**Kick-off: one-hand garden snips with straight blades**

Flower growers, fruit pickers and keen gardeners ask us for light pruning shears for green growth. They cut single stalks in crowded plants, hundreds at a time, and carry the tool in a pocket between rows. Our sales plan is 50,000 a year at a middle price. Cost matters, but the tool must feel solid and last for years.

What it must do:

- Cut green stems up to 10 mm cleanly, without bruising. Allow 290 N at the cutting edges for the toughest. The hand should need no more than 150 N, taken at mid-hand.
- Reach into clusters with at least 55 mm of straight cutting edge, and snip fine stalks at the tips.
- Open by itself when the hand relaxes. Closing it empty should take no more than 20 N at mid-hand.
- Suit smaller hands: when open, no more than 110 mm over the backs of the grips.
- Measure no more than 220 mm long when shut and weigh no more than 200 g.
- Stay shut in a pocket with the points covered. The thumb of the holding hand, left or right, must work the lock with 10 N or less.
- Take a hard 200 N squeeze at mid-hand, with or without a stem, and nothing may bend.
- Live with sap, soil and rain, and with being put away damp.
- Come apart with ordinary hand tools, so that the edges can be sharpened.

It mates with nothing but the hand and the pocket.

We are a normal hand-tool maker. We have a toolroom, machining, plastics and rubber moulding, presses, grinding, heat treatment and an assembly line. Regular suppliers cover forgings, castings, sintered and turned parts, cold-headed parts, wire goods, coatings and standard fasteners.

Please come back with a layout, the main sums, a making route for each piece, and a plain verdict on every target above.

# The design

## What the hand and the stem ask for

I take mid-hand as 85 mm from the pivot. Three cases size the tool:

- **Rated cut:** 290 N on a 10 mm stem.
- **Hard squeeze on a thin, tough stalk 20 mm out:** 200 N × 85 / 20 = 850 N at the edges, so 1,050 N on the pivot.
- **Hard squeeze with nothing between the blades:** 200 N × 85 mm = 17 N m, which a closing stop must take.

## Layout choices

| Question | Chosen | Alternative | Why the alternative loses |
|---|---|---|---|
| Cutting action | Two blades that pass each other | One blade on a flat anvil | The anvil crushes soft stems and is too broad for fine work at the tips |
| Opening | 33° | 45° | The grips would span about 114 mm over their backs, against 110 allowed |
| Handles | Aluminium castings on short steel tangs | Glass-filled nylon of the same shape | It bends roughly ten times as far |
| | | Zinc castings | 2.4 times the handle weight |
| Lock | Thumb slide near the pivot | Loop at the tails | The thumb of the cutting hand cannot reach it |
| Closing stop | Steel stud inside a rubber cap | Rubber alone | 600 N on an 8.4 mm disc is 11 MPa, about the stiffness of the rubber itself |

At 33° a 10 mm stem settles about 34.5 mm from the pivot. The hand then needs 290 × 34.5 / 85 = 118 N, plus at most 16 N for the return spring.

The blades reach about 75 mm ahead of the pivot and the longer handle 121.5 mm behind it, so the tool is 197 mm long when shut.

## Keeping long, thin edges together

Each blade is 2.8 mm thick, with a 22.5° bevel on the outside only. Flat blades would have nothing to press their edges together towards the tips. Each inner face therefore bows 0.2 mm across the other, in one arc from heel to tip. As free shapes the blades overlap by 0.4 mm at the tips; in use they flex and press where the edges cross. I expect a few newtons there, to be tested. A 0.3 mm relief in each inner face takes up sap and reduces rubbing.

The front blade turns on a 7.92 mm bolt shoulder in an 8 mm bore. The rear blade sits on flats of the same bolt, so strokes cannot unwind the nut. A disc spring under a nylon-insert nut holds the hubs together with about 80 N. The worst pivot load gives 1,050 N / (7.92 × 2.6 mm) = 51 MPa on the shoulder, and 1,050 N / (5.2 × 1.9 mm) = 106 MPa where the rear blade bears on the flats. Both are low for hardened steel.

## Joining blades to handles

Each tang lies in a slot raked 15° from the tool's axis. Two M4 screws, 13.3 mm apart, draw it against one flat cheek. The slot walls carry the squeeze edgewise.

The first tapped hole in the front tang is a narrow place. Even if the tang carried all the moment there, 200 N × 65 mm / 22 mm³ is about 590 MPa. Hardened 420 stainless yields well above 1,000 MPa.

## Return and closing stop

A double volute spring sits on pegs 37.7 mm from the pivot. Its free length is 55 mm and its rate 1 N/mm. It is about 41 mm long when open and 20 mm when shut, so it pushes with 14 N and 35 N. A plain coil would fit too, but its open gaps catch clippings.

The rubber cap touches the lower handle first. One degree past shut, the stud's 4 mm nose lands flat, 25.5 mm from the pivot. The moment left after the spring is 15.7 N m, or about 600 N on the stud once the rubber has taken its share. That gives:

- 59 MPa on the cast landing, which yields near 160 MPa;
- 70 MPa in the stud's 3.3 mm groove.

The spring pegs are still 1.4 mm apart at that point, so they take no stop load.

## A lock that cannot jam the cut

The slider carries a 3 mm cross pin. Pushed 7 mm forward, the pin enters a slot in the front blade and lies under a horn on the rear blade. The spring presses horn on pin with 1,330 N mm / 9 mm = 148 N, square to the slide's travel, so it cannot push the pin out. While the tool is open, the back of the horn, an arc about the pivot, bars the pin's way. The underside of the same horn ends the opening stroke on the upper handle. A sprung ball holds the slider at either end.

## Materials and making at 50,000 a year

| Piece | Material | Process | What it asks of the shape |
|---|---|---|---|
| Blades | Stainless 420 | Blank from strip, coin, drill and tap, harden, grind | One thickness, rounded corners, threads cut while soft |
| Handles | Aluminium A380, yellow powder coat | Die casting; the stud's hole is drilled | Draft, cored thick places, room for 0.06 mm of coat |
| Grips | TPE | Overmoulding on the handles | Pockets and keys to anchor the rubber, a clear shut-off seam |
| Lock slider | Acetal | Injection moulding with slides | Cored crest, draft, 0.25 mm running play |
| Bumper | NBR | Compression moulding | A flat parting at the base, a lead-in on the bead |
| Stop stud | Steel C10C, zinc-nickel plated | Cold heading; groove and knurl rolled | A small collar, a lead-in on the stem |
| Pivot bolt | Steel 23MnB4, zinc-nickel plated | Cold heading, thread rolling, hardening, grinding | Steps that only get smaller |
| Detent spring | Stainless 304 | Coiling | 0.3 mm wire, clear of solid length |

**Bought:** volute spring, disc spring, zinc-nickel plated M6 locking nut, M4 × 8 and M4 × 10 countersunk screws with the same plating, 3 × 16 mm pin and 2.5 mm stainless ball.

## Order of assembly

1. Mould the grips on. Press the stud into the upper handle and snap the bumper over it.
2. Slide the front blade's tang into its slot and drive its screws from behind.
3. Drop in the detent spring and ball, run the slider on over them, and press in the pin, which traps it.
4. Fit the rear blade to the lower handle and drive its screws from the front.
5. Oil the faces and join the halves with bolt, disc spring and nut. Set the tension.
6. Squeeze the volute spring onto its pegs. Test cut, return and lock.

## Verdict on each target

| Target | Verdict |
|---|---|
| 10 mm stems, 150 N at the hand | Met on paper with the stem set as deep as it goes: about 134 N. Beyond 39 mm from the pivot it takes more than 150 N, and the open edges, 42° apart, may push a slick stem out there; if they do, one edge needs fine serrations to hold it. Clean cut to be tested |
| 55 mm of edge | Met as ground length: about 64 mm. About 55 mm of it lies clear when the tool is open, because the edges already cross about 21 mm from the pivot. The new tips will shorten both a little; the ground length has 9 mm to spare |
| Opens itself, 20 N to close | To be tested: 16 N from the spring, about 18 N with friction. A spring that stiffens near shut could reach 21 N and miss, and the rubber cap, pressed 0.2 mm at shut, adds a little; a softer spring is then needed |
| 110 mm over the open grips | Met: about 94 mm |
| 220 mm long | Met: 197 mm |
| 200 g | Met: specified at 163 g; I estimate the pieces at about 135 g |
| Points covered when locked | Missed in part: the rear blade's tip stands 1 mm ahead of the front one, so its point is bare. The edges stay crossed: with all play taken up the tool stands 1.5° open and the tips overlap by 0.8 mm. At the worst scatter they only just meet. Both tips must be reshaped so that each point stays behind the other blade even then; their length and width have to be worked out together with the lock's play, and broader tips will reach less finely into clusters, so a trial must show that they still snip fine stalks |
| 10 N at either thumb | To be tested: 5 to 8 N estimated while the hand squeezes the handles shut; a dry, gritty slider may exceed 10 N and would need a lighter detent spring. Without the squeeze, the 148 N on the pin adds about 2 × 0.15 × 148 = 44 N of friction: a miss. Please say whether squeezing first will do; if not, the lock must be redrawn |
| 200 N squeeze | Met at stop, tangs and bolt. To be tested: the handles, at an estimated 77 MPa, and the thin blade tips, where a tough stalk takes 200 × 85 / 75 = 227 N; their bending stress must first be worked out on the new shape. With loose tang screws, the thin lip at the lower slot's mouth could also bed in a little, so its pressure needs a sum too |
| Sap, rain, damp storage | To be tested. The blades are stainless, but bolt, nut, screws and stud are not and need oil. Blackening would not keep rust off them once the oil has washed away, so all four are zinc-nickel plated instead, which costs a little more. The lock's ball is stainless, as a common bearing ball would rust in its bore |
| Comes apart for sharpening | Met: unhook the spring, then one spanner, because the bolt is keyed |
| Lasts for years | Not shown: we need a number of cuts from you, then a fatigue sum for the volute spring and a wear test of edges and pivot |
| Middle price | Not costed: pieces, tooling and assembly have to be priced at 50,000 a year |

Two more weak spots come from my choices. The lock pin has about 0.2 mm of room when it enters under the horn, and scatter in the stop can use nearly all of it. Play in the slider can also take up to half of the detent's grip. The tolerances from stop to horn have to be added up before release, and the detent's notches deepened if the slider slips.

I have not yet drawn the new tips in the model that follows. They hold up its release, because a bare point can stab through a pocket.

design.py (build123d, millimetres) builds the pieces and their assembly, and ends with product, the parts list, where each made piece names the folder of its shop programs. Its other words: bodies: what moves as one, the first standing still; joins: how the copies of a body hold; joints: a tree, each at 0 in the pose drawn; after: joints that move first; holds_by: the pair that keeps a setting, or hand, or load; flexible: thin and springy; stops: copies that meet at the end of a range; followers: pushed along until they touch; springs: their two ends; order: each copy with the way it comes from, and how far; show: about six seconds of the product at work; stands: false if it is held, hung or bolted down; bends: pressed aside as the other moves; yearly: how many are made in a year; spec: the ratings, loads, sizes and flows of such a product; aside: pushed off its place meanwhile.

FILE: design.py
"""Straight-blade garden snips with a volute spring and a sliding thumb lock.

Blades, handles and grips are drawn shut: origin on the pivot, x toward the tails, y toward the lock,
z toward the bolt's head. The blades meet on z = 0. Outlines are corners (x, y, radius).
"""
from functools import cache
from math import copysign, cos, radians, sin, tan

from build123d import *


OPENING, LEAN, PIVOT_HEIGHT = 33, -27.5, 111
OVERTRAVEL = 1  # past shut, against the bumper, until the stop stud inside it meets the landing
RAKE = 15  # of both tangs and of the lock's track, away from the tool's axis
TRACK, LOWER_TRACK = Rot(0, 0, RAKE), Rot(0, 0, -RAKE)


def raked(corners, angle=RAKE):
    """Corners given along and across a raked line, in the tool's coordinates."""
    c, s = cos(radians(angle)), sin(radians(angle))
    return [(u * c - v * s, u * s + v * c, *rest) for u, v, *rest in corners]


# Lock, along (u) and across (v) its track
PIN_D, PIN_U, PIN_V, LOCK_TRAVEL, PIN_SLOT = 3, 16, 9.8, 7, 3.3
SLOT_LOW, SLOT_END = PIN_V - PIN_D / 2 - 0.05, PIN_U - LOCK_TRAVEL - PIN_D / 2 - 0.05
SLOT_HIGH = SLOT_LOW + PIN_SLOT
RAIL_TOP, RECESS_LOW, RECESS_END, GROOVE = 13.5, 5.7, 37.5, (10, 12.3)
RECESS_Z, GROOVE_Z, SLIDER_PLAY = 5.5, 4.5, 0.25
SLIDER_HALF, SLIDER_END, RIB_LENGTH = 8, 35, 8  # width and ribs
SLIDER = [(12.2, 6, 3.7), (SLIDER_END, 6, 2), (SLIDER_END, 17, 2), (29, 18.2, 20), (23.7, 20.6, 2.5),
          (20.8, 18.1, 3), (17, 17.5, 2), (15.9, 13.9, 0.8), (12.2, 13.3, 3.2)]
THUMB_RIBS = [(19, 17.4), (20.3, 17.65), (26.6, 18.85), (28, 18.25), (29.4, 17.8), (30.8, 17.4)]
CREST_CORE = [(20.4, 13, 0), (26.9, 13, 0), (26.8, 17.2, 0.5), (23.7, 18.4, 1), (20.5, 15.8, 0.5)]
FINGER_ROOM, PIN_GRIP = (19.5, 14.6), 0.1
BALL_D, DETENT_U, DETENT_Z, DETENT_BORE, DETENT_DEPTH = 2.5, 25.5, -2.1, 2.6, 6  # beside the front tang
NOTCH_W, NOTCH_DEPTH, LEAD_IN = 2.4, 0.6, 1.2  # the ball drops into a vee of 90 degrees
COIL_WIRE, COIL_D, COIL_TURNS, COIL_FREE = 0.3, 2.4, 6, 6.5
BRIDGE = RAIL_TOP + SLIDER_PLAY
BALL_V, COIL_V = BRIDGE + NOTCH_DEPTH - BALL_D / 2, RAIL_TOP - DETENT_DEPTH
COIL_FITTED = BALL_V - BALL_D / 2 - COIL_V

# Pivot
HEAD_D, HEAD_H, HEAD_ROUND = 14.5, 2.5, 1.5
BORE, BORE_PLAY = 8, 0.08
KEY_FLATS, KEY_PLAY = 6.1, 0.1  # of the rear blade's hole
THREAD, PITCH, BOLT_LENGTH, SHOULDER, KEY_END, BOLT_LEAD = 6, 1, 15, 2.6, 4.7, 0.7  # M6
DISC_OD, DISC_ID, DISC_T, DISC_H = 12.5, 6.2, 0.5, 0.85  # disc spring DIN 2093 B, unloaded
DISC_SQUEEZE = 0.06  # by the lock nut: about 80 N hold the blades together

# Blades
BLADE_T, RELIEF_DEPTH = 2.8, 0.3
SET = 0.2  # each blade bows so far across the other, in one arc from heel to tip, so that the edges press only where they cross
HEEL, BEVEL, SPINE_BREAK = -10.5, 22.5, 1.2
FRONT_EDGE, REAR_EDGE = [(HEEL, 7.4), (-74.5, 1.5)], [(-75.5, -1.3), (HEEL, -5.8)]
SET_LENGTH = HEEL - REAR_EDGE[0][0]
FRONT_SPINE = [(-74.5, -1.3, 1.2), (9.6, -9.7, 11.3), (13.4, 3.45, 0.5)]
FRONT_BROW = [(-0.6, 14.9, 12), (-7.2, 7, 5), (-10.2, 6.6, 0.3)]
FRONT_TANG = [(39, 1.3, 2.5), (39, SLOT_LOW, 2.5)]
FINGER = [(SLOT_END, SLOT_LOW, 1.6), (SLOT_END, SLOT_HIGH, 1.6), (12, SLOT_HIGH, 1.2), (12, 14.1, 1.3)]
FRONT_BLADE = [*FRONT_SPINE, *raked(FRONT_TANG + FINGER), *FRONT_BROW, (*FRONT_EDGE[0], 0.3), (*FRONT_EDGE[1], 0.5)]
# The horn's back is an arc about the pivot, which bars the pin's way until the blades are nearly shut; locked, its underside lies on the pin
LOCK_PLAY = 0.15  # between pin and horn with the blades shut
HORN_R, HORN_LOW, HORN_TIP = 16.7, SLOT_LOW + PIN_D + LOCK_PLAY, 0.7
HORN = [(7, 4, 8), (7, HORN_LOW, 1.6), (12.5, HORN_LOW, HORN_TIP), (8.9, 14.4, HORN_R), (5.4, 15.9, HORN_TIP), (5.4, 13.8, 0.8)]
REAR_TANG = [(37, -8.4, 2.5), (37, -1.5, 2.5)]
REAR_ROOT = [(10.7, -11.6, 0.5), *REAR_TANG, (14, -1.1, 0.5)]
REAR_SPINE = [(-2.4, 12.8, 10), (-6, 9.8, 10), (-35, 6.7, 400), (-75.5, 1.5, 1.5)]
REAR_BLADE = [(*REAR_EDGE[0], 0.5), (*REAR_EDGE[1], 0.3), (-10.2, -5, 0.3), (-8.5, -5, 3), (-3, -10.5, 15), (6.4, -15.5, 0.5),
              *raked(REAR_ROOT, -RAKE), (14.3, -3, 0.5), (10.6, 1.2, 15), *raked(HORN), *REAR_SPINE]
REAR_RELIEF = [(-57.5, -0.1, 0.8), (-11.3, -3.3, 1.6), (-11.3, 5.9, 1.6), (-33, 3.8, 150)]
FRONT_RELIEF = [(-57, 0.7, 0.8), (-33, -2.6, 150), (-11.3, -4.2, 1.6), (-11.3, 4.8, 1.6)]

# Tang screws, DIN 965 M4: each pair draws a tapped tang against the near cheek of its slot
SCREW_D, SCREW_PITCH, SCREW_HOLE, SCREW_HEAD, SCREW_HEAD_H, SCREW_SPACING = 4, 0.7, 4.3, 7.5, 2.2, 13.3
LOWER_SCREW_L, UPPER_SCREW_L = 10, 8  # the upper heads are sunk under the lock's slider
LOWER_SCREWS = raked([(19.7 + n * SCREW_SPACING, -5) for n in range(2)], -RAKE)
UPPER_SCREWS = raked([(21.7 + n * SCREW_SPACING, 4.7) for n in range(2)])
LOWER_HEAD_Z, UPPER_HEAD_Z = 7, BLADE_T - UPPER_SCREW_L

# Handles, die-cast and powder-coated
# Rows: x, y of the inner side, y of the back, half thickness, edge radius inside and on the back
HALF, DRAFT, CORE_DRAFT, SLOT_DRAFT, COAT = 7, 1.5, 3, 0.9, 0.06
SLOT_PLAY, SLOT_W = 0.1, 3.4  # round each tang, and between the cheeks at its tip
UPPER_SLOT, LOWER_SLOT = [(5, -0.65, 0), *FRONT_TANG, (5, 8.9, 0)], [(5, -12.3, 0), *REAR_TANG, (5, -0.9, 0)]
EDGE_R, UPPER_FACE, LOWER_FACE = 0.8, 2.3, -3.5
UPPER_HEAD = [(x, UPPER_FACE, y, HALF, 1, 4.6) for x, y in [(5, 36), (15, 35), (25, 31.5), (32, 27.6), (38, 23.6), (41.5, 21.3), (45, 19.5)]]
UPPER_SHANK = [UPPER_HEAD[-1], (49, 3.2, 18, HALF, 1.2, 4.6), (55, 4.1, 17.4, HALF, 1.5, 4.6), (63, 5, 17.3, HALF, 1.8, 4.6),
               (73, 5.5, 17, HALF, 2, 4.6), (83, 5.1, 16, HALF, 2, 4.6), (93, 3.8, 14.2, 6.9, 2, 4.6), (102, 2.1, 11.6, 6.6, 2, 4.6),
               (109, 0.6, 9, 6.1, 2, 4.5), (114, -0.2, 6.8, 5.4, 2, 4), (118, -0.2, 4.7, 4.2, 1.7, 2.7), (120.2, 0.3, 3.5, 2.8, 1.2, 1.7),
               (121.2, 1, 2.6, 1.4, 0.6, 0.8), (121.5, 1.5, 2.1, 0.5, 0.2, 0.3)]
LOWER_HEAD = [(x, LOWER_FACE, y, HALF, 1, 4.2) for x, y in [(3, -35), (10, -30.6), (17, -26.7), (23, -24), (29, -22.5), (34, -22.4), (40, -23.3), (45.5, -24.4)]]
LOWER_SHANK = [LOWER_HEAD[-1], (50, -6.6, -25, HALF, 1.3, 4.2), (56, -10, -25.5, HALF, 1.6, 4.2), (63, -12.7, -25.7, HALF, 1.9, 4.2),
               (72, -14.4, -25.4, HALF, 2, 4.2), (81, -14.9, -24.2, HALF, 2, 4.2), (89, -14.8, -23.1, 6.9, 2, 4.2), (97, -14.5, -22.8, 6.6, 2, 4.2),
               (103, -15.2, -23.2, 6.1, 2, 4.2), (108, -16.9, -23.2, 5.2, 1.9, 3.7), (111.5, -18.5, -22.9, 4, 1.5, 2.4), (113.6, -19.6, -22.5, 2.7, 1.1, 1.5),
               (114.5, -20.4, -22, 1.4, 0.6, 0.8), (114.8, -20.9, -21.5, 0.5, 0.2, 0.3)]
UPPER_NOSE = raked([(14.7, -8), (12.8, RAIL_TOP), (60, RAIL_TOP)])
LOWER_NOSE = [(16.7, 0), (6.4, -16), (22, -32.5)]
RIDGE_CORE = [(48.2, -12, 7.4, 6.4), (47.9, 2.5, 5.4, 4.6)]  # lightens the thumb ridge from the inner side; rows: along, across, length, width
# Room for the horn in the upper nose; its underside lands flat on the floor, which ends the opening
HORN_NOTCH = [*raked([(5, HORN_LOW - COAT, 0), (13.2, HORN_LOW - COAT, 0.8)], -OPENING), (16.5, 7, 8), (14.5, PIN_V, 0), (10, PIN_V, 0)]

# Grips, moulded onto the primed handles: the seam's ends and its run; pockets under them are each end of the floor, along and across the tang
UPPER_SEAM = [(49.3, 19), (51, 14.9), (53.7, 13.3), (62, 13.2), (74, 12.7), (86, 11.4), (98, 8.8), (107, 5.7), (112, 3.9), (114.8, 4.3), (116.6, 7.5)]
LOWER_SEAM = [(26.6, -24), (29.3, -20.1), (33, -18.9), (42, -20.1), (52, -21.6), (64, -22.2), (76, -21.7), (86, -20.1), (95, -19.2), (102.5, -19.6), (105.8, -21.2), (107, -24.5)]
UPPER_POCKETS = [((54, -6), (69, -10)), ((70.5, -11), (85, -15.6)), ((86.5, -16.2), (108, -26.3))]
LOWER_POCKETS = [((38.7, -2.2), (45, -2.2)), ((46.5, 4.5), (57, 2.2)), ((58.5, 2.4), (71, 2.4)), ((72.5, 2.6), (86, 5.6)), ((87.5, 6.3), (104, 10.9))]
GUARD_CORE = [(14.5, -12.6, 0.8), (23.2, -18.2, 2), (30.6, -13.2, 6), (35, -13.2, 0), (35, -10.4, 0)]  # the lower grip's front end fills it
POCKET_W, KEY_W, KEY_H, KEY_RISE, GUARD_Z = 5.5, 4, 1.3, 0.4, 1.5  # the rubber runs on into keys through each pocket's rear wall

# Volute spring, bumper and stop stud
SPRING_X, SPRING_D, SPRING_STRIP, SPRING_TURNS, SPRING_WAIST = 37.7, 9.6, 0.3, 6, 5
SEAT = [(SPRING_X - 0.4, 0, SPRING_D + 0.2, SPRING_D), (SPRING_X - 1.5, 11, 13, 11.6)]  # rows: along the tang, out from the floor, length, width
PEG = [(SPRING_X, 0, 4.5), (SPRING_X - 0.5, 8.5, 3)]  # likewise, with the diameter; the pegs guide the spring and never meet
BUMPER_X, BUMPER_D, BUMPER_H, NECK_D, PAD_D, PAD_H = 25.5, 8.4, 3.1, 5.4, 10.5, 0.6
STEM_D, STEM_DEPTH, STEM_HOLE, STEM_GRIP, STEM_LEAD = 3, 3.2, 3.7, 0.08, 0.4  # the stud's knurled stem
STOP_D, STOP_EDGE, BEAD_D, BEAD_H = 4, 0.2, 3.3, 1  # the stud's nose, and its groove for the bumper's bead
BUMPER_BORE, BUMPER_LIP, BEAD_LEAD, BUMPER_GIVE = 4.5, 0.25, 0.4, 0.2  # the crown is open over the stud's nose
BUMPER_Y = LOWER_FACE + PAD_H - BUMPER_GIVE
STOP_SUNK, NECK_END = BUMPER_GIVE + BUMPER_X * tan(radians(OVERTRAVEL)), UPPER_FACE - PAD_H - BUMPER_Y  # both from the bumper's crown
SPRING_CHORD = 2 * SPRING_X * sin(radians(RAKE + OPENING / 2))


def outline(corners):
    with BuildSketch() as sketch:
        with BuildLine():
            FilletPolyline(*[c[:2] for c in corners], radius=[c[2] for c in corners], close=True)
        make_face()
    face = sketch.face()
    return face if face.normal_at().Z > 0 else -face


def drafted(corners, height, angle):
    """An outline raised from z = 0, its walls leaning in by angle."""
    with BuildPart() as block:
        extrude(outline(corners), amount=height)
        draft(block.faces().filter_by(Plane.XY, reverse=True), Plane.XY, angle)
    return block.part


def across(x, y, way):
    """A plane square to y, whose normal points along way."""
    return Plane((x, y, 0), x_dir=(1, 0, 0), z_dir=(0, way, 0))


def bevel(edge, side, start, angle):
    """What a wheel takes off a blade's outer face, left of a path: from the height start, rising at angle."""
    with BuildPart() as cut:
        with BuildLine() as path:
            FilletPolyline(*[c[:2] for c in edge], radius=[c[2] for c in edge[1:-1]]) if len(edge) > 2 else Line(*edge)
        heading, slope, rise = path.wire() % 0, tan(radians(angle)), BLADE_T + 0.2
        with BuildSketch(Plane(path.wire() @ 0, x_dir=(-heading.Y, heading.X, 0), z_dir=heading)):
            Polygon((-0.6, side * (start - 0.6 * slope)), ((rise - start) / slope, side * rise), (-0.6, side * rise), align=None)
        sweep(path=path.wire())
    return cut.part


def run_out(a, b, by):
    """The point so far past b, coming from a."""
    return tuple(Vector(b[:2]) + (Vector(b[:2]) - Vector(a[:2])).normalized() * by)[:2]


def on_set(edge, way):
    """A cutting edge's line, moved in by what the set adds to its bevel, so that the edge stays sharp."""
    return [(x, y + way * (HEEL - x) * SET / SET_LENGTH / tan(radians(BEVEL))) for x, y in edge]


BREAK = (BLADE_T - SPINE_BREAK, 45)
FRONT_BEVELS = [(on_set([FRONT_EDGE[0], run_out(*FRONT_EDGE, 3)], -1), 0, BEVEL),
                ([*FRONT_SPINE[:2], run_out(*FRONT_SPINE[1:], -1.5)], *BREAK),
                ([(8, 18.6), *FRONT_BROW], *BREAK)]
REAR_BEVELS = [(on_set([run_out(*REAR_EDGE[::-1], 3), REAR_EDGE[1]], 1), 0, BEVEL), ([(-1.5, 15.5), *REAR_SPINE[1:]], *BREAK)]


def bow(x):
    """How far a blade's inner face stands across the hubs' plane."""
    return SET * ((HEEL - x) / SET_LENGTH) ** 2


def face_side(side, at):
    """All that lies toward the other blade from a face at the height at, which follows the set."""
    with BuildPart() as room:
        with BuildSketch(Plane.XZ):
            with BuildLine():
                arc = ThreePointArc(*[(x, side * (at - bow(x))) for x in (HEEL, HEEL - 40, HEEL - 80)])
                Polyline(arc @ 1, (HEEL - 80, -side * 20), (60, -side * 20), (60, side * at), arc @ 0)
            make_face()
        extrude(amount=40, both=True)
    return room.part


def blade(corners, relief, bevels, screws, side, keyed):
    with BuildPart() as part:
        with BuildSketch():
            add(outline(corners))
            with Locations(*screws):
                Circle(SCREW_D / 2, mode=Mode.SUBTRACT)
            with BuildSketch(mode=Mode.SUBTRACT):
                Circle(BORE / 2)
                if keyed:
                    Rectangle(2 * BORE, KEY_FLATS, mode=Mode.INTERSECT)
        extrude(amount=BLADE_T, both=True)
        add(face_side(side, 0), mode=Mode.SUBTRACT)
        extrude(outline(relief), amount=RELIEF_DEPTH, both=True, mode=Mode.SUBTRACT)
        for edge, start, angle in bevels:
            add(bevel(edge, side, start, angle), mode=Mode.SUBTRACT)
    return part.part


def make_front_blade():
    return blade(FRONT_BLADE, FRONT_RELIEF, FRONT_BEVELS, UPPER_SCREWS, 1, keyed=False)


def make_rear_blade():
    return blade(REAR_BLADE, REAR_RELIEF, REAR_BEVELS, LOWER_SCREWS, -1, keyed=True)


def handle_section(x, inner, back, half, r_inner, r_back):
    """The front half of a handle's section: a flat side, round edges, draft to the parting."""
    lean = half * tan(radians(DRAFT)) * (1 if back > inner else -1)
    corners = [(x, inner, 0), (x, inner + lean, half), (x, back - lean, half), (x, back, 0)]
    with BuildLine() as line:
        FilletPolyline(*corners, radius=[r_inner, r_back])
        Line(corners[-1], corners[0])
    return line.wire()


@cache
def handle_body(way):
    """Handle and grip as one smooth body; way is 1 for the upper and -1 for the lower."""
    head, shank, nose = (UPPER_HEAD, UPPER_SHANK, UPPER_NOSE) if way > 0 else (LOWER_HEAD, LOWER_SHANK, LOWER_NOSE)
    with BuildPart() as body:
        add(Solid.make_loft([handle_section(*row) for row in head]))
        trim = [(*nose[0], 0), (*nose[1], 1.5), (*nose[2], 0), (70, nose[2][1], 0), (70, nose[0][1], 0)]
        add(drafted(trim, HALF + 1, DRAFT), mode=Mode.INTERSECT)
        cut_faces = [f for f in body.faces() if f.geom_type != GeomType.BSPLINE and 0.01 < abs(f.normal_at().Z) < 0.1]
        fillet([e for f in cut_faces for e in f.edges() if e.center().Z > 0.01 and sum(e in g.edges() for g in cut_faces) == 1], EDGE_R)
        add(Solid.make_loft([handle_section(*row) for row in shank]))
        mirror(about=Plane.XY)
    return body.part


def grip_room(way):
    """All that lies on the grip's side of the seam."""
    seam = UPPER_SEAM if way > 0 else LOWER_SEAM
    with BuildPart() as room:
        with BuildSketch():
            with BuildLine():
                Spline(*seam)
                Polyline(seam[-1], (seam[-1][0] + 1, way * 60), (seam[0][0] - 15, way * 60), seam[0])
            make_face()
        extrude(amount=4 * HALF, both=True)
    return room.part


def grip_pocket(way, floor):
    """A core that hollows a handle from its back."""
    (x0, y0), (x1, y1) = floor
    grow = 2 * 15 * tan(radians(CORE_DRAFT))
    with BuildPart() as core:
        with BuildSketch(across((x0 + x1) / 2, (y0 + y1) / 2 + way * 20, -way)):
            RectangleRounded(x1 - x0 + grow, POCKET_W + grow, POCKET_W / 2)
        extrude(amount=27, taper=CORE_DRAFT)
        up = Axis((x0, y0, 0), (way * (y0 - y1), way * (x1 - x0), 0))
        split(bisect_by=Plane(up.position, z_dir=up.direction))
        fillet(core.faces().sort_by(up)[0].edges(), EDGE_R)
    return Rot(0, 0, way * RAKE) * core.part


def grip_key(way, floor):
    """A window from behind into a pocket."""
    a, b = (Vector(end) for end in floor)
    along = Plane((a + b) / 2, x_dir=(b - a) * way, z_dir=(0, 0, 1))
    with BuildPart() as core:
        with BuildSketch(along.offset(1 - POCKET_W / 2)):
            with Locations((0, KEY_RISE)):
                RectangleRounded(KEY_W, KEY_H, 0.5, align=(Align.CENTER, Align.MIN))
        extrude(amount=-HALF, taper=-DRAFT)
    return Rot(0, 0, way * RAKE) * core.part


def ridge_core():
    with BuildPart() as core:
        for u, v, length, width in RIDGE_CORE:
            with BuildSketch(across(u, v, 1)):
                SlotOverall(length, width)
        loft()
        fillet(core.faces().sort_by(Axis.Y)[-1].edges(), 1.5)
    return TRACK * core.part


def tang_slot(way):
    """The core in a handle's nose. The tang's seat is the blades' own plane, so all the draft is on the far cheek."""
    corners = UPPER_SLOT if way > 0 else LOWER_SLOT
    with BuildPart() as slot:
        with BuildSketch():
            add(outline(corners))
            offset(amount=SLOT_PLAY, kind=Kind.INTERSECTION)
        extrude(amount=HALF, dir=(0, 0, way))
        split(bisect_by=Plane((max(corners)[0], 0, way * SLOT_W), z_dir=(-tan(radians(2 * SLOT_DRAFT)), 0, -way)))
    return Rot(0, 0, way * RAKE) * slot.part


def rear_core(corners, floor):
    """What the die's rear half takes out of a handle."""
    return Pos(0, 0, floor) * drafted(corners, HALF + floor + 1, -DRAFT).mirror(Plane.XY)


def guard_core():
    """Hollows the finger guard from behind."""
    return LOWER_TRACK * rear_core(GUARD_CORE, GUARD_Z)


def spring_seat(way):
    """The core for a spring pocket, wide enough for the nested turns; the floor lies on a ray from the pivot."""
    with BuildPart() as core:
        for u, out, length, width in SEAT:
            with BuildSketch(across(u, -way * out, way)):
                SlotOverall(length, width)
        loft()
    return Rot(0, 0, way * RAKE) * core.part


def peg(way):
    with BuildPart() as post:
        for u, out, diameter in PEG:
            with BuildSketch(Plane(Rot(0, 0, way * RAKE) * across(u, -way * out, way).location)):
                Circle(diameter / 2)
        loft()
    return post.part


def detent_hole():
    with BuildPart() as core:
        with BuildSketch(across(DETENT_U, COIL_V, 1)):
            Circle(DETENT_BORE / 2)
        extrude(amount=2 * DETENT_DEPTH, taper=-1)
    return TRACK * Pos(0, 0, DETENT_Z) * core.part


def seats(screws, z):
    return [Pos(x, y, z) * Rot(0 if z > 0 else 180, 0, 0) for x, y in screws]

def screw_hole(depth):
    """Cored and countersunk, from a screw's head down to its tang."""
    rim, lean = SCREW_D / 2 + SCREW_HEAD_H, tan(radians(DRAFT))
    cone = SCREW_HOLE / 2 + (depth - SCREW_HEAD_H) * lean
    with BuildPart() as core:
        with BuildSketch(Plane.XZ):
            Polygon((0, 3), (rim - 0.3 + 3.3 * lean, 3), (rim - 0.3, -0.3), (cone, cone - rim), (SCREW_HOLE / 2, -depth), (0, -depth), align=None)
        revolve(axis=Axis.Z)
    return core.part

def handle(way, pockets, screws, head_z):
    """What both handles share: the bumper's pad, the seats of grip, spring and tang, the screw holes."""
    face, tilt = (UPPER_FACE, 0) if way > 0 else (LOWER_FACE, -OVERTRAVEL)  # the landing meets the stop stud flat
    with BuildPart() as part:
        add(handle_body(way))
        with BuildSketch(across(BUMPER_X, face + way * 0.3, -way).rotated((0, 0, tilt))):
            Circle(PAD_D / 2)
        extrude(amount=PAD_H + 0.3, taper=30)
        add(spring_seat(way), mode=Mode.SUBTRACT)
        add(peg(way))
        add([grip_room(way), tang_slot(way), *(grip_pocket(way, floor) for floor in pockets)], mode=Mode.SUBTRACT)
        add([grip_key(way, floor) for floor in pockets], mode=Mode.SUBTRACT)
        add([seat * screw_hole(abs(head_z)) for seat in seats(screws, head_z)], mode=Mode.SUBTRACT)
    return part.part


def upper_casting():
    with BuildPart() as part:
        add(handle(1, UPPER_POCKETS, UPPER_SCREWS, UPPER_HEAD_Z))
        add([detent_hole(), ridge_core(), TRACK * rear_core(HORN_NOTCH, 0)], mode=Mode.SUBTRACT)
        for low, high, z in [(RECESS_LOW, 2 * RAIL_TOP, RECESS_Z), (*GROOVE, GROOVE_Z)]:  # the lock's recesses and guide grooves
            recess = TRACK * Pos(0, 0, z) * drafted([(5, low, 0), (RECESS_END, low, 0), (RECESS_END, high, 0), (5, high, 0)], 3, -DRAFT)
            add([recess, recess.mirror(Plane.XY)], mode=Mode.SUBTRACT)
        with BuildSketch(Plane.XY.rotated((0, 0, RAKE))):
            with Locations((PIN_U + PIN_D / 2, PIN_V)):
                SlotOverall(12, PIN_SLOT, align=(Align.MAX, Align.CENTER))
        extrude(amount=HALF, both=True, taper=-DRAFT, mode=Mode.SUBTRACT)
    return part.part


def make_upper_handle():
    with BuildPart() as part:
        add(upper_casting())
        with BuildSketch(Plane.XY.shift_origin((BUMPER_X, UPPER_FACE - PAD_H, 0))):  # the stop stud's drilled hole
            Polygon((0, 0), (STEM_D / 2, 0), (STEM_D / 2, STEM_HOLE), (0, STEM_HOLE + STEM_D / 2 / tan(radians(59))), align=None)
        revolve(axis=Axis((BUMPER_X, 0, 0), (0, 1, 0)), mode=Mode.SUBTRACT)
    return part.part


def make_lower_handle():
    return handle(-1, LOWER_POCKETS, LOWER_SCREWS, LOWER_HEAD_Z) - guard_core()


def grip(way, pockets, *anchors):
    with BuildPart() as pad:
        add([grip_room(way), *anchors, *(core(way, floor) for floor in pockets for core in (grip_pocket, grip_key))])
        add(handle_body(way), mode=Mode.INTERSECT)
    return pad.part


def make_upper_grip():
    return grip(1, UPPER_POCKETS)


def make_lower_grip():
    return grip(-1, LOWER_POCKETS, guard_core())


def slider_room():
    """The slider's hollow, open below: the channel for the rail, room for the blades, cores in the crest, the detent's notches and lead-in."""
    cheek, finger = RECESS_Z + SLIDER_PLAY, BLADE_T + 0.5
    with BuildPart() as room:
        with BuildSketch(Plane.YZ):
            Polygon((-15, 0), (-15, cheek + 0.4), (BRIDGE, cheek), (BRIDGE, 0), align=None)
        extrude(amount=SLIDER_END + 2)
        Box(*FINGER_ROOM, finger, align=Align.MIN)
        mirror(about=Plane.XY)
        with Locations((0, 0, -0.4)):  # it goes on over the front blade's brow
            Box(SLIDER_END + 2, FINGER_ROOM[1], finger + 0.4, align=Align.MIN)
        for way in (1, -1):
            extrude(Pos(0, 0, DETENT_Z + way * NOTCH_W / 2) * outline(CREST_CORE), amount=way * (cheek - 0.3 - NOTCH_W / 2) - DETENT_Z)
        with BuildSketch(Plane.XY.offset(DETENT_Z)):
            with Locations((DETENT_U, BALL_V), (DETENT_U + LOCK_TRAVEL, BALL_V)):
                Rectangle(BALL_D, BALL_D, rotation=45)
            with Locations((SLIDER_END, BRIDGE)):
                RegularPolygon(LEAD_IN, 4)
        extrude(amount=NOTCH_W / 2, both=True)
    return room.part


def make_lock_slider():
    with BuildPart() as slider:
        add(drafted(SLIDER, SLIDER_HALF, 1))
        fillet(slider.faces().sort_by(Axis.Z)[-1].edges(), 0.9)
        with BuildSketch():
            with Locations(*THUMB_RIBS):
                Circle(0.6)
        extrude(amount=SLIDER_HALF - 1.5, taper=1)
        mirror(about=Plane.XY)
        add(slider_room(), mode=Mode.SUBTRACT)
        with BuildSketch(Plane.YZ.offset(SLIDER_END - 0.5)):  # guide ribs
            with Locations((sum(GROOVE) / 2, GROOVE_Z + SLIDER_PLAY)):
                Rectangle(GROOVE[1] - GROOVE[0] - 2 * SLIDER_PLAY, 1.5, align=(Align.CENTER, Align.MIN))
            mirror(about=Plane.XZ)
        extrude(amount=0.5 - RIB_LENGTH)
        with Locations((PIN_U, PIN_V)):
            Hole((PIN_D - PIN_GRIP) / 2)
    return slider.part


def make_bumper():
    """A rubber cap that sits on the stop stud's collar."""
    bore, bead = BUMPER_BORE / 2, BEAD_D / 2
    with BuildPart() as bumper:
        with BuildSketch(Plane.XZ):
            with BuildLine():
                dome = ThreePointArc((bore + BUMPER_LIP, 0), (BUMPER_D * 0.39, BUMPER_H * 0.3), (BUMPER_D / 2, BUMPER_H))  # it ends flat at the open crown
                Polyline(dome @ 1, (STOP_D / 2, BUMPER_H), (bead, BUMPER_H - BEAD_LEAD), (bead, BUMPER_H - BEAD_H),
                         (bore, BUMPER_H - BEAD_H), (bore, 0), dome @ 0)
            make_face()
        revolve(axis=Axis.Z)
    return bumper.part


def stud_profile():
    """Half the stop stud as headed: nose, collar and stem. The collar is the bumper's neck."""
    nose, stem, end = STOP_D / 2, (STEM_D + STEM_GRIP) / 2, NECK_END + STEM_DEPTH
    return [(0, STOP_SUNK), (nose - STOP_EDGE, STOP_SUNK), (nose, STOP_SUNK + STOP_EDGE), (nose, BUMPER_H), (NECK_D / 2, BUMPER_H),
            (NECK_D / 2, NECK_END), (stem, NECK_END), (stem, end - STEM_LEAD), (stem - STEM_LEAD / 2, end), (0, end)]


def make_stop_stud():
    with BuildPart() as stud:
        with BuildSketch(Plane.XZ):
            Polygon(*stud_profile(), align=None)
            with Locations((BEAD_D / 2, BUMPER_H)):
                Rectangle(STOP_D, BEAD_H, align=(Align.MIN, Align.MAX), mode=Mode.SUBTRACT)
        revolve(axis=Axis.Z)
    return stud.part


def make_pivot_bolt():
    shoulder, blank = (BORE - BORE_PLAY) / 2, (THREAD - 0.65 * PITCH) / 2
    with BuildPart() as bolt:
        with BuildSketch(Plane.XZ):
            Polygon((0, HEAD_H), (HEAD_D / 2, HEAD_H), (HEAD_D / 2, 0), (shoulder, 0), (shoulder, -KEY_END), (blank, -KEY_END - BOLT_LEAD),
                    (blank, -BOLT_LENGTH), (0, -BOLT_LENGTH), align=None)
        revolve(axis=Axis.Z)
        fillet(bolt.edges().filter_by(GeomType.CIRCLE).sort_by(Axis.Z)[-1], HEAD_ROUND)
        with BuildSketch(Plane.XY.offset(-SHOULDER)):
            Circle(BORE)
            Rectangle(2 * BORE, KEY_FLATS - KEY_PLAY, mode=Mode.SUBTRACT)
        extrude(amount=-BOLT_LENGTH, mode=Mode.SUBTRACT)
        with BuildSketch(Plane.XY.offset(-BOLT_LENGTH)):
            Circle(THREAD / 2)
        extrude(amount=BOLT_LENGTH - KEY_END - 1.5 * PITCH)
    return bolt.part


def make_disc_spring():
    with BuildPart() as disc:
        with BuildSketch(Plane.XZ):
            Polygon((DISC_OD / 2, 0), (DISC_OD / 2, DISC_T), (DISC_ID / 2, DISC_H), (DISC_ID / 2, DISC_H - DISC_T), align=None)
        revolve(axis=Axis.Z)
    return disc.part


def make_pivot_nut():
    """ISO 7040 M6."""
    with BuildPart() as nut:
        with BuildSketch():
            RegularPolygon(5, 6, major_radius=False)
        extrude(amount=5.2)
        with BuildSketch(Plane.XY.offset(5.2)):
            Circle(4.7)
        extrude(amount=1.8)
        fillet(nut.edges().sort_by(Axis.Z)[-1], 0.7)
        Hole(THREAD / 2)
    return nut.part


def make_screw(length):
    """DIN 965: a countersunk head with a cross recess."""
    thread, pitch, head, head_h = SCREW_D, SCREW_PITCH, SCREW_HEAD, SCREW_HEAD_H
    with BuildPart() as screw:
        with BuildSketch(Plane.XZ):
            Polygon((0, 0), (head / 2, 0), (head / 2, (head - thread) / 2 - head_h), (thread / 2, -head_h),
                    (thread / 2, pitch / 2 - length), ((thread - pitch) / 2, -length), (0, -length), align=None)
        revolve(axis=Axis.Z)
        with BuildPart(mode=Mode.SUBTRACT):
            with BuildSketch():
                Rectangle(head, thread / 4)
                Rectangle(thread / 4, head)
                RegularPolygon(0.38 * thread, 4)
            extrude(amount=-thread)
            Cone(0.15 * thread, 0.58 * thread, 0.55 * thread, align=(Align.CENTER, Align.CENTER, Align.MAX), mode=Mode.INTERSECT)
    return screw.part


def make_volute_spring():
    """Bowed about the pivot, with its ends on z."""
    with BuildLine(Plane.XZ) as line:
        RadiusArc((0, 0), (0, SPRING_CHORD), -SPRING_X)
    path = line.edge()
    step = (path.length - SPRING_WAIST) / 2 / SPRING_TURNS
    with BuildPart() as spring:
        for turn in range(-SPRING_TURNS, SPRING_TURNS + 1):
            outer = SPRING_WAIST / 2 + abs(turn) * step
            a, b = (path @ (0.5 + (1 if turn > 0 else -1) * s / path.length) for s in (outer, outer - step - 1.2 if turn else -outer))
            with BuildSketch(Plane(a, z_dir=path % (turn > 0) * -copysign(1, turn) if abs(turn) == SPRING_TURNS else b - a)):
                r = SPRING_D / 2 - abs(turn) * SPRING_STRIP
                Circle(r)
                Circle(r - SPRING_STRIP - 0.05, mode=Mode.SUBTRACT)
            extrude(amount=(b - a).length)
    return spring.part


def make_lock_pin():
    """ISO 2338."""
    with BuildPart() as pin:
        Cylinder(PIN_D / 2, 2 * SLIDER_HALF, align=(Align.CENTER, Align.CENTER, Align.MIN))
        chamfer(pin.edges().filter_by(GeomType.CIRCLE), 0.3)
    return pin.part


def make_detent_ball():
    with BuildPart() as ball:
        Sphere(BALL_D / 2)
    return ball.part


def make_detent_spring():
    with BuildPart() as spring:
        with BuildSketch():
            Circle(COIL_D / 2)
            Circle(COIL_D / 2 - COIL_WIRE, mode=Mode.SUBTRACT)
        extrude(amount=COIL_FITTED)
    return spring.part


UPPER = Pos(0, 0, PIVOT_HEIGHT) * Rot(90, 0, 0) * Rot(0, 0, LEAN)
LOWER = UPPER * Rot(0, 0, -OPENING)
DETENT = TRACK * Pos(DETENT_U, 0, DETENT_Z) * Rot(-90, 0, 0)
BUMPER = Pos(BUMPER_X, BUMPER_Y, 0) * Rot(-90, 0, 0)

if __name__ == "__main__":
    upper_screw, lower_screw = make_screw(UPPER_SCREW_L), make_screw(LOWER_SCREW_L)
    assembly = Compound(children=[
        UPPER * make_front_blade(),  # Front blade-1
        UPPER * make_upper_handle(),  # Upper handle-1
        UPPER * make_upper_grip(),  # Upper grip-1
        *[UPPER * seat * upper_screw for seat in seats(UPPER_SCREWS, UPPER_HEAD_Z)],  # Upper screw
        UPPER * BUMPER * make_stop_stud(),  # Stop stud-1
        UPPER * BUMPER * make_bumper(),  # Bumper-1
        LOWER * make_rear_blade(),  # Rear blade-1
        LOWER * make_lower_handle(),  # Lower handle-1
        LOWER * make_lower_grip(),  # Lower grip-1
        *[LOWER * seat * lower_screw for seat in seats(LOWER_SCREWS, LOWER_HEAD_Z)],  # Lower screw
        LOWER * Pos(0, 0, BLADE_T) * make_pivot_bolt(),  # Pivot bolt-1
        LOWER * Pos(0, 0, -BLADE_T) * Rot(180, 0, 0) * make_disc_spring(),  # Disc spring-1
        LOWER * Pos(0, 0, DISC_SQUEEZE - BLADE_T - DISC_H) * Rot(180, 0, 0) * make_pivot_nut(),  # Pivot nut-1
        LOWER * LOWER_TRACK * Pos(SPRING_X, 0) * Rot(0, 0, RAKE + OPENING / 2) * Rot(-90, 0, 0) * make_volute_spring(),  # Volute spring-1
        UPPER * TRACK * make_lock_slider(),  # Lock slider-1
        UPPER * TRACK * Pos(PIN_U, PIN_V, -SLIDER_HALF) * make_lock_pin(),  # Lock pin-1
        UPPER * DETENT * Pos(0, 0, COIL_V) * make_detent_spring(),  # Detent spring-1
        UPPER * DETENT * Pos(0, 0, BALL_V) * make_detent_ball(),  # Detent ball-1
    ])


def spot(place, x=0, y=0, z=0):
    return list((place * Pos(x, y, z)).position)


def way_of(place, x=0, y=0, z=0):
    return list(Vector(spot(place, x, y, z)) - place.position)


FRONT, BACK = [0, -1, 0], [0, 1, 0]


def threads(male, *spans):
    return [{"male": male, "d": SCREW_D, "pitch": SCREW_PITCH, "from": start, "to": end} for start, end in spans]


def blade_entry(folder, screws, side):
    return {"folder": folder, "material": "stainless steel 420", "finish": "stainless steel",
            "threads": threads(False, *[([x, y, 0], [x, y, side * BLADE_T]) for x, y in screws])}


def screw_entry(length):
    return {"bought": f"countersunk screw DIN 965 M{SCREW_D}x{length}, cross recess, class 8.8, with locking patch", "material": "steel, zinc-nickel plated",
            "finish": "zinc steel", "threads": threads(True, ([0, 0, -SCREW_HEAD_H], [0, 0, -length]))}


SQUEEZED = OPENING + OVERTRAVEL

product = {
    "name": "Straight-blade garden snips",
    "yearly": 50000,
    "pieces": {
        "Front blade": blade_entry("front_blade", UPPER_SCREWS, 1),
        "Rear blade": blade_entry("rear_blade", LOWER_SCREWS, -1),
        "Upper handle": {"folder": "upper_handle", "material": "aluminium A380", "finish": "#ffc400 paint"},
        "Lower handle": {"folder": "lower_handle", "material": "aluminium A380", "finish": "#ffc400 paint"},
        "Upper grip": {"folder": "upper_grip", "material": "TPE", "finish": "#5cb06c plastic"},
        "Lower grip": {"folder": "lower_grip", "material": "TPE", "finish": "#5cb06c plastic"},
        "Lock slider": {"folder": "lock_slider", "material": "acetal (POM)", "finish": "#4aa85c plastic"},
        "Bumper": {"folder": "bumper", "material": "rubber NBR", "finish": "black rubber"},
        "Stop stud": {"folder": "stop_stud", "material": "cold-heading steel C10C, zinc-nickel plated", "finish": "zinc steel"},
        "Pivot bolt": {"folder": "pivot_bolt", "material": "bolt steel 23MnB4, zinc-nickel plated", "finish": "zinc steel"},
        "Detent spring": {"folder": "detent_spring", "material": "stainless steel 304", "finish": "stainless steel"},
        "Volute spring": {"bought": "double volute pruner spring 9.6 x 55 free, solid under 15, strip 0.3, 1 N/mm", "flexible": True,
                          "material": "stainless spring steel 301", "finish": "chrome"},
        "Upper screw": screw_entry(UPPER_SCREW_L),
        "Lower screw": screw_entry(LOWER_SCREW_L),
        "Disc spring": {"bought": "disc spring DIN 2093 B, 12.5 x 6.2 x 0.5, 293 N", "flexible": True,
                        "material": "stainless spring steel 301", "finish": "stainless steel"},
        "Pivot nut": {"bought": "ISO7040 M6", "material": "steel, zinc-nickel plated", "finish": "zinc steel"},
        "Lock pin": {"bought": "ISO2338 3x16", "material": "stainless steel 303", "finish": "stainless steel"},
        "Detent ball": {"bought": "BALL 2.5", "material": "stainless steel 304", "finish": "stainless steel"},
    },
    "bodies": {
        "upper": ["Front blade-1", "Upper handle-1"],
        "lower": ["Rear blade-1", "Lower handle-1", "Lower grip-1", "Lower screw-1", "Lower screw-2", "Pivot bolt-1", "Disc spring-1", "Pivot nut-1"],
        "slider": ["Lock slider-1", "Lock pin-1"],
        "ball": ["Detent ball-1"],
    },
    "joins": [["Upper grip-1", "Upper handle-1", "overmould"], ["Lower grip-1", "Lower handle-1", "overmould"],
              ["Stop stud-1", "Upper handle-1", "press"], ["Bumper-1", "Stop stud-1", "snap"], ["Lock pin-1", "Lock slider-1", "press"]],
    "joints": [
        {"name": "squeeze", "type": "hinge", "on": "upper", "moves": "lower", "at": spot(UPPER), "axis": FRONT, "range": [0, SQUEEZED]},
        {"name": "lock", "type": "slide", "on": "upper", "moves": "slider", "at": spot(UPPER * TRACK, PIN_U, PIN_V), "axis": way_of(UPPER * TRACK, x=-1),
         "range": [0, LOCK_TRAVEL], "after": {"squeeze": SQUEEZED}, "holds_by": ["Detent ball-1", "Lock slider-1"]},
        {"name": "detent", "type": "slide", "on": "upper", "moves": "ball", "at": spot(UPPER * DETENT, z=BALL_V), "axis": way_of(UPPER * DETENT, z=1), "range": [-1, 0]},
    ],
    "stops": [
        {"joint": "squeeze", "at": 0, "between": ["Rear blade-1", "Upper handle-1"]},
        {"joint": "squeeze", "at": SQUEEZED, "between": ["Lower handle-1", "Stop stud-1"]},
        {"joint": "lock", "at": 0, "between": ["Lock pin-1", "Upper handle-1"]},
        {"joint": "lock", "at": LOCK_TRAVEL, "between": ["Lock pin-1", "Front blade-1"]},
    ],
    "bends": [["Bumper-1", "Lower handle-1"]],
    "followers": [{"joint": "detent", "between": ["Detent ball-1", "Lock slider-1"], "toward": 1}],
    "springs": [
        {"copy": "Volute spring-1", "from": ["lower", spot(LOWER * LOWER_TRACK, SPRING_X)], "to": ["upper", spot(UPPER * TRACK, SPRING_X)]},
        {"copy": "Detent spring-1", "from": ["upper", spot(UPPER * DETENT, z=COIL_V)], "to": ["ball", spot(UPPER * DETENT, z=COIL_V + COIL_FITTED)]},
    ],
    "order": [
        {"put": ["Upper handle-1"]},
        {"put": ["Upper grip-1"], "from": way_of(UPPER * TRACK, y=1), "travel": 25},
        {"put": ["Stop stud-1"], "from": way_of(UPPER, y=-1), "travel": 10},
        {"put": ["Bumper-1"], "from": way_of(UPPER, y=-1), "travel": 10},
        {"put": ["Front blade-1"], "from": way_of(UPPER * TRACK, x=-1), "travel": 30},
        {"put": ["Upper screw-1", "Upper screw-2"], "from": BACK, "travel": 15},
        {"put": ["Detent spring-1"], "from": way_of(UPPER * TRACK, y=1), "travel": 10},
        {"put": ["Detent ball-1"], "from": way_of(UPPER * TRACK, y=1), "travel": 10},
        {"put": ["Lock slider-1"], "path": [way_of(UPPER * TRACK, x=-23), way_of(UPPER * TRACK, y=15)],
         "aside": {"Detent ball-1": way_of(UPPER * TRACK, y=-NOTCH_DEPTH - 0.1)}},
        {"put": ["Lock pin-1"], "from": FRONT, "travel": 20},
        {"group": "lower half", "steps": [
            {"put": ["Lower handle-1"]},
            {"put": ["Lower grip-1"], "from": way_of(LOWER * LOWER_TRACK, y=-1), "travel": 25},
            {"put": ["Rear blade-1"], "from": way_of(LOWER * LOWER_TRACK, x=-1), "travel": 30},
            {"put": ["Lower screw-1", "Lower screw-2"], "from": FRONT, "travel": 15}]},
        {"put": ["@lower half"], "path": [way_of(LOWER * TRACK, x=-4, y=0.3), [0, 25, 0]]},
        {"put": ["Pivot bolt-1"], "from": FRONT, "travel": 20},
        {"put": ["Disc spring-1"], "from": BACK, "travel": 15},
        {"put": ["Pivot nut-1"], "from": BACK, "travel": 15},
        {"put": ["Volute spring-1"], "from": FRONT, "travel": 20},  # it goes in squeezed and springs onto its pegs
    ],
    "show": [{"move": {"squeeze": SQUEEZED}, "seconds": 0.8}, {"move": {"squeeze": 0}, "seconds": 0.7}, {"move": {"squeeze": SQUEEZED}, "seconds": 0.8},
             {"move": {"lock": LOCK_TRAVEL}, "seconds": 1.2}, {"move": {"lock": 0}, "seconds": 1.2}, {"move": {"squeeze": 0}, "seconds": 1}],
    "stands": False,
    "spec": {"grams": 163,
             "loads": [{"joint": "squeeze", "newtons": 200}],
             "work": [{"drive": "squeeze", "by": "hand", "out": "squeeze", "travel": OPENING, "newtons": 10000}]},
}
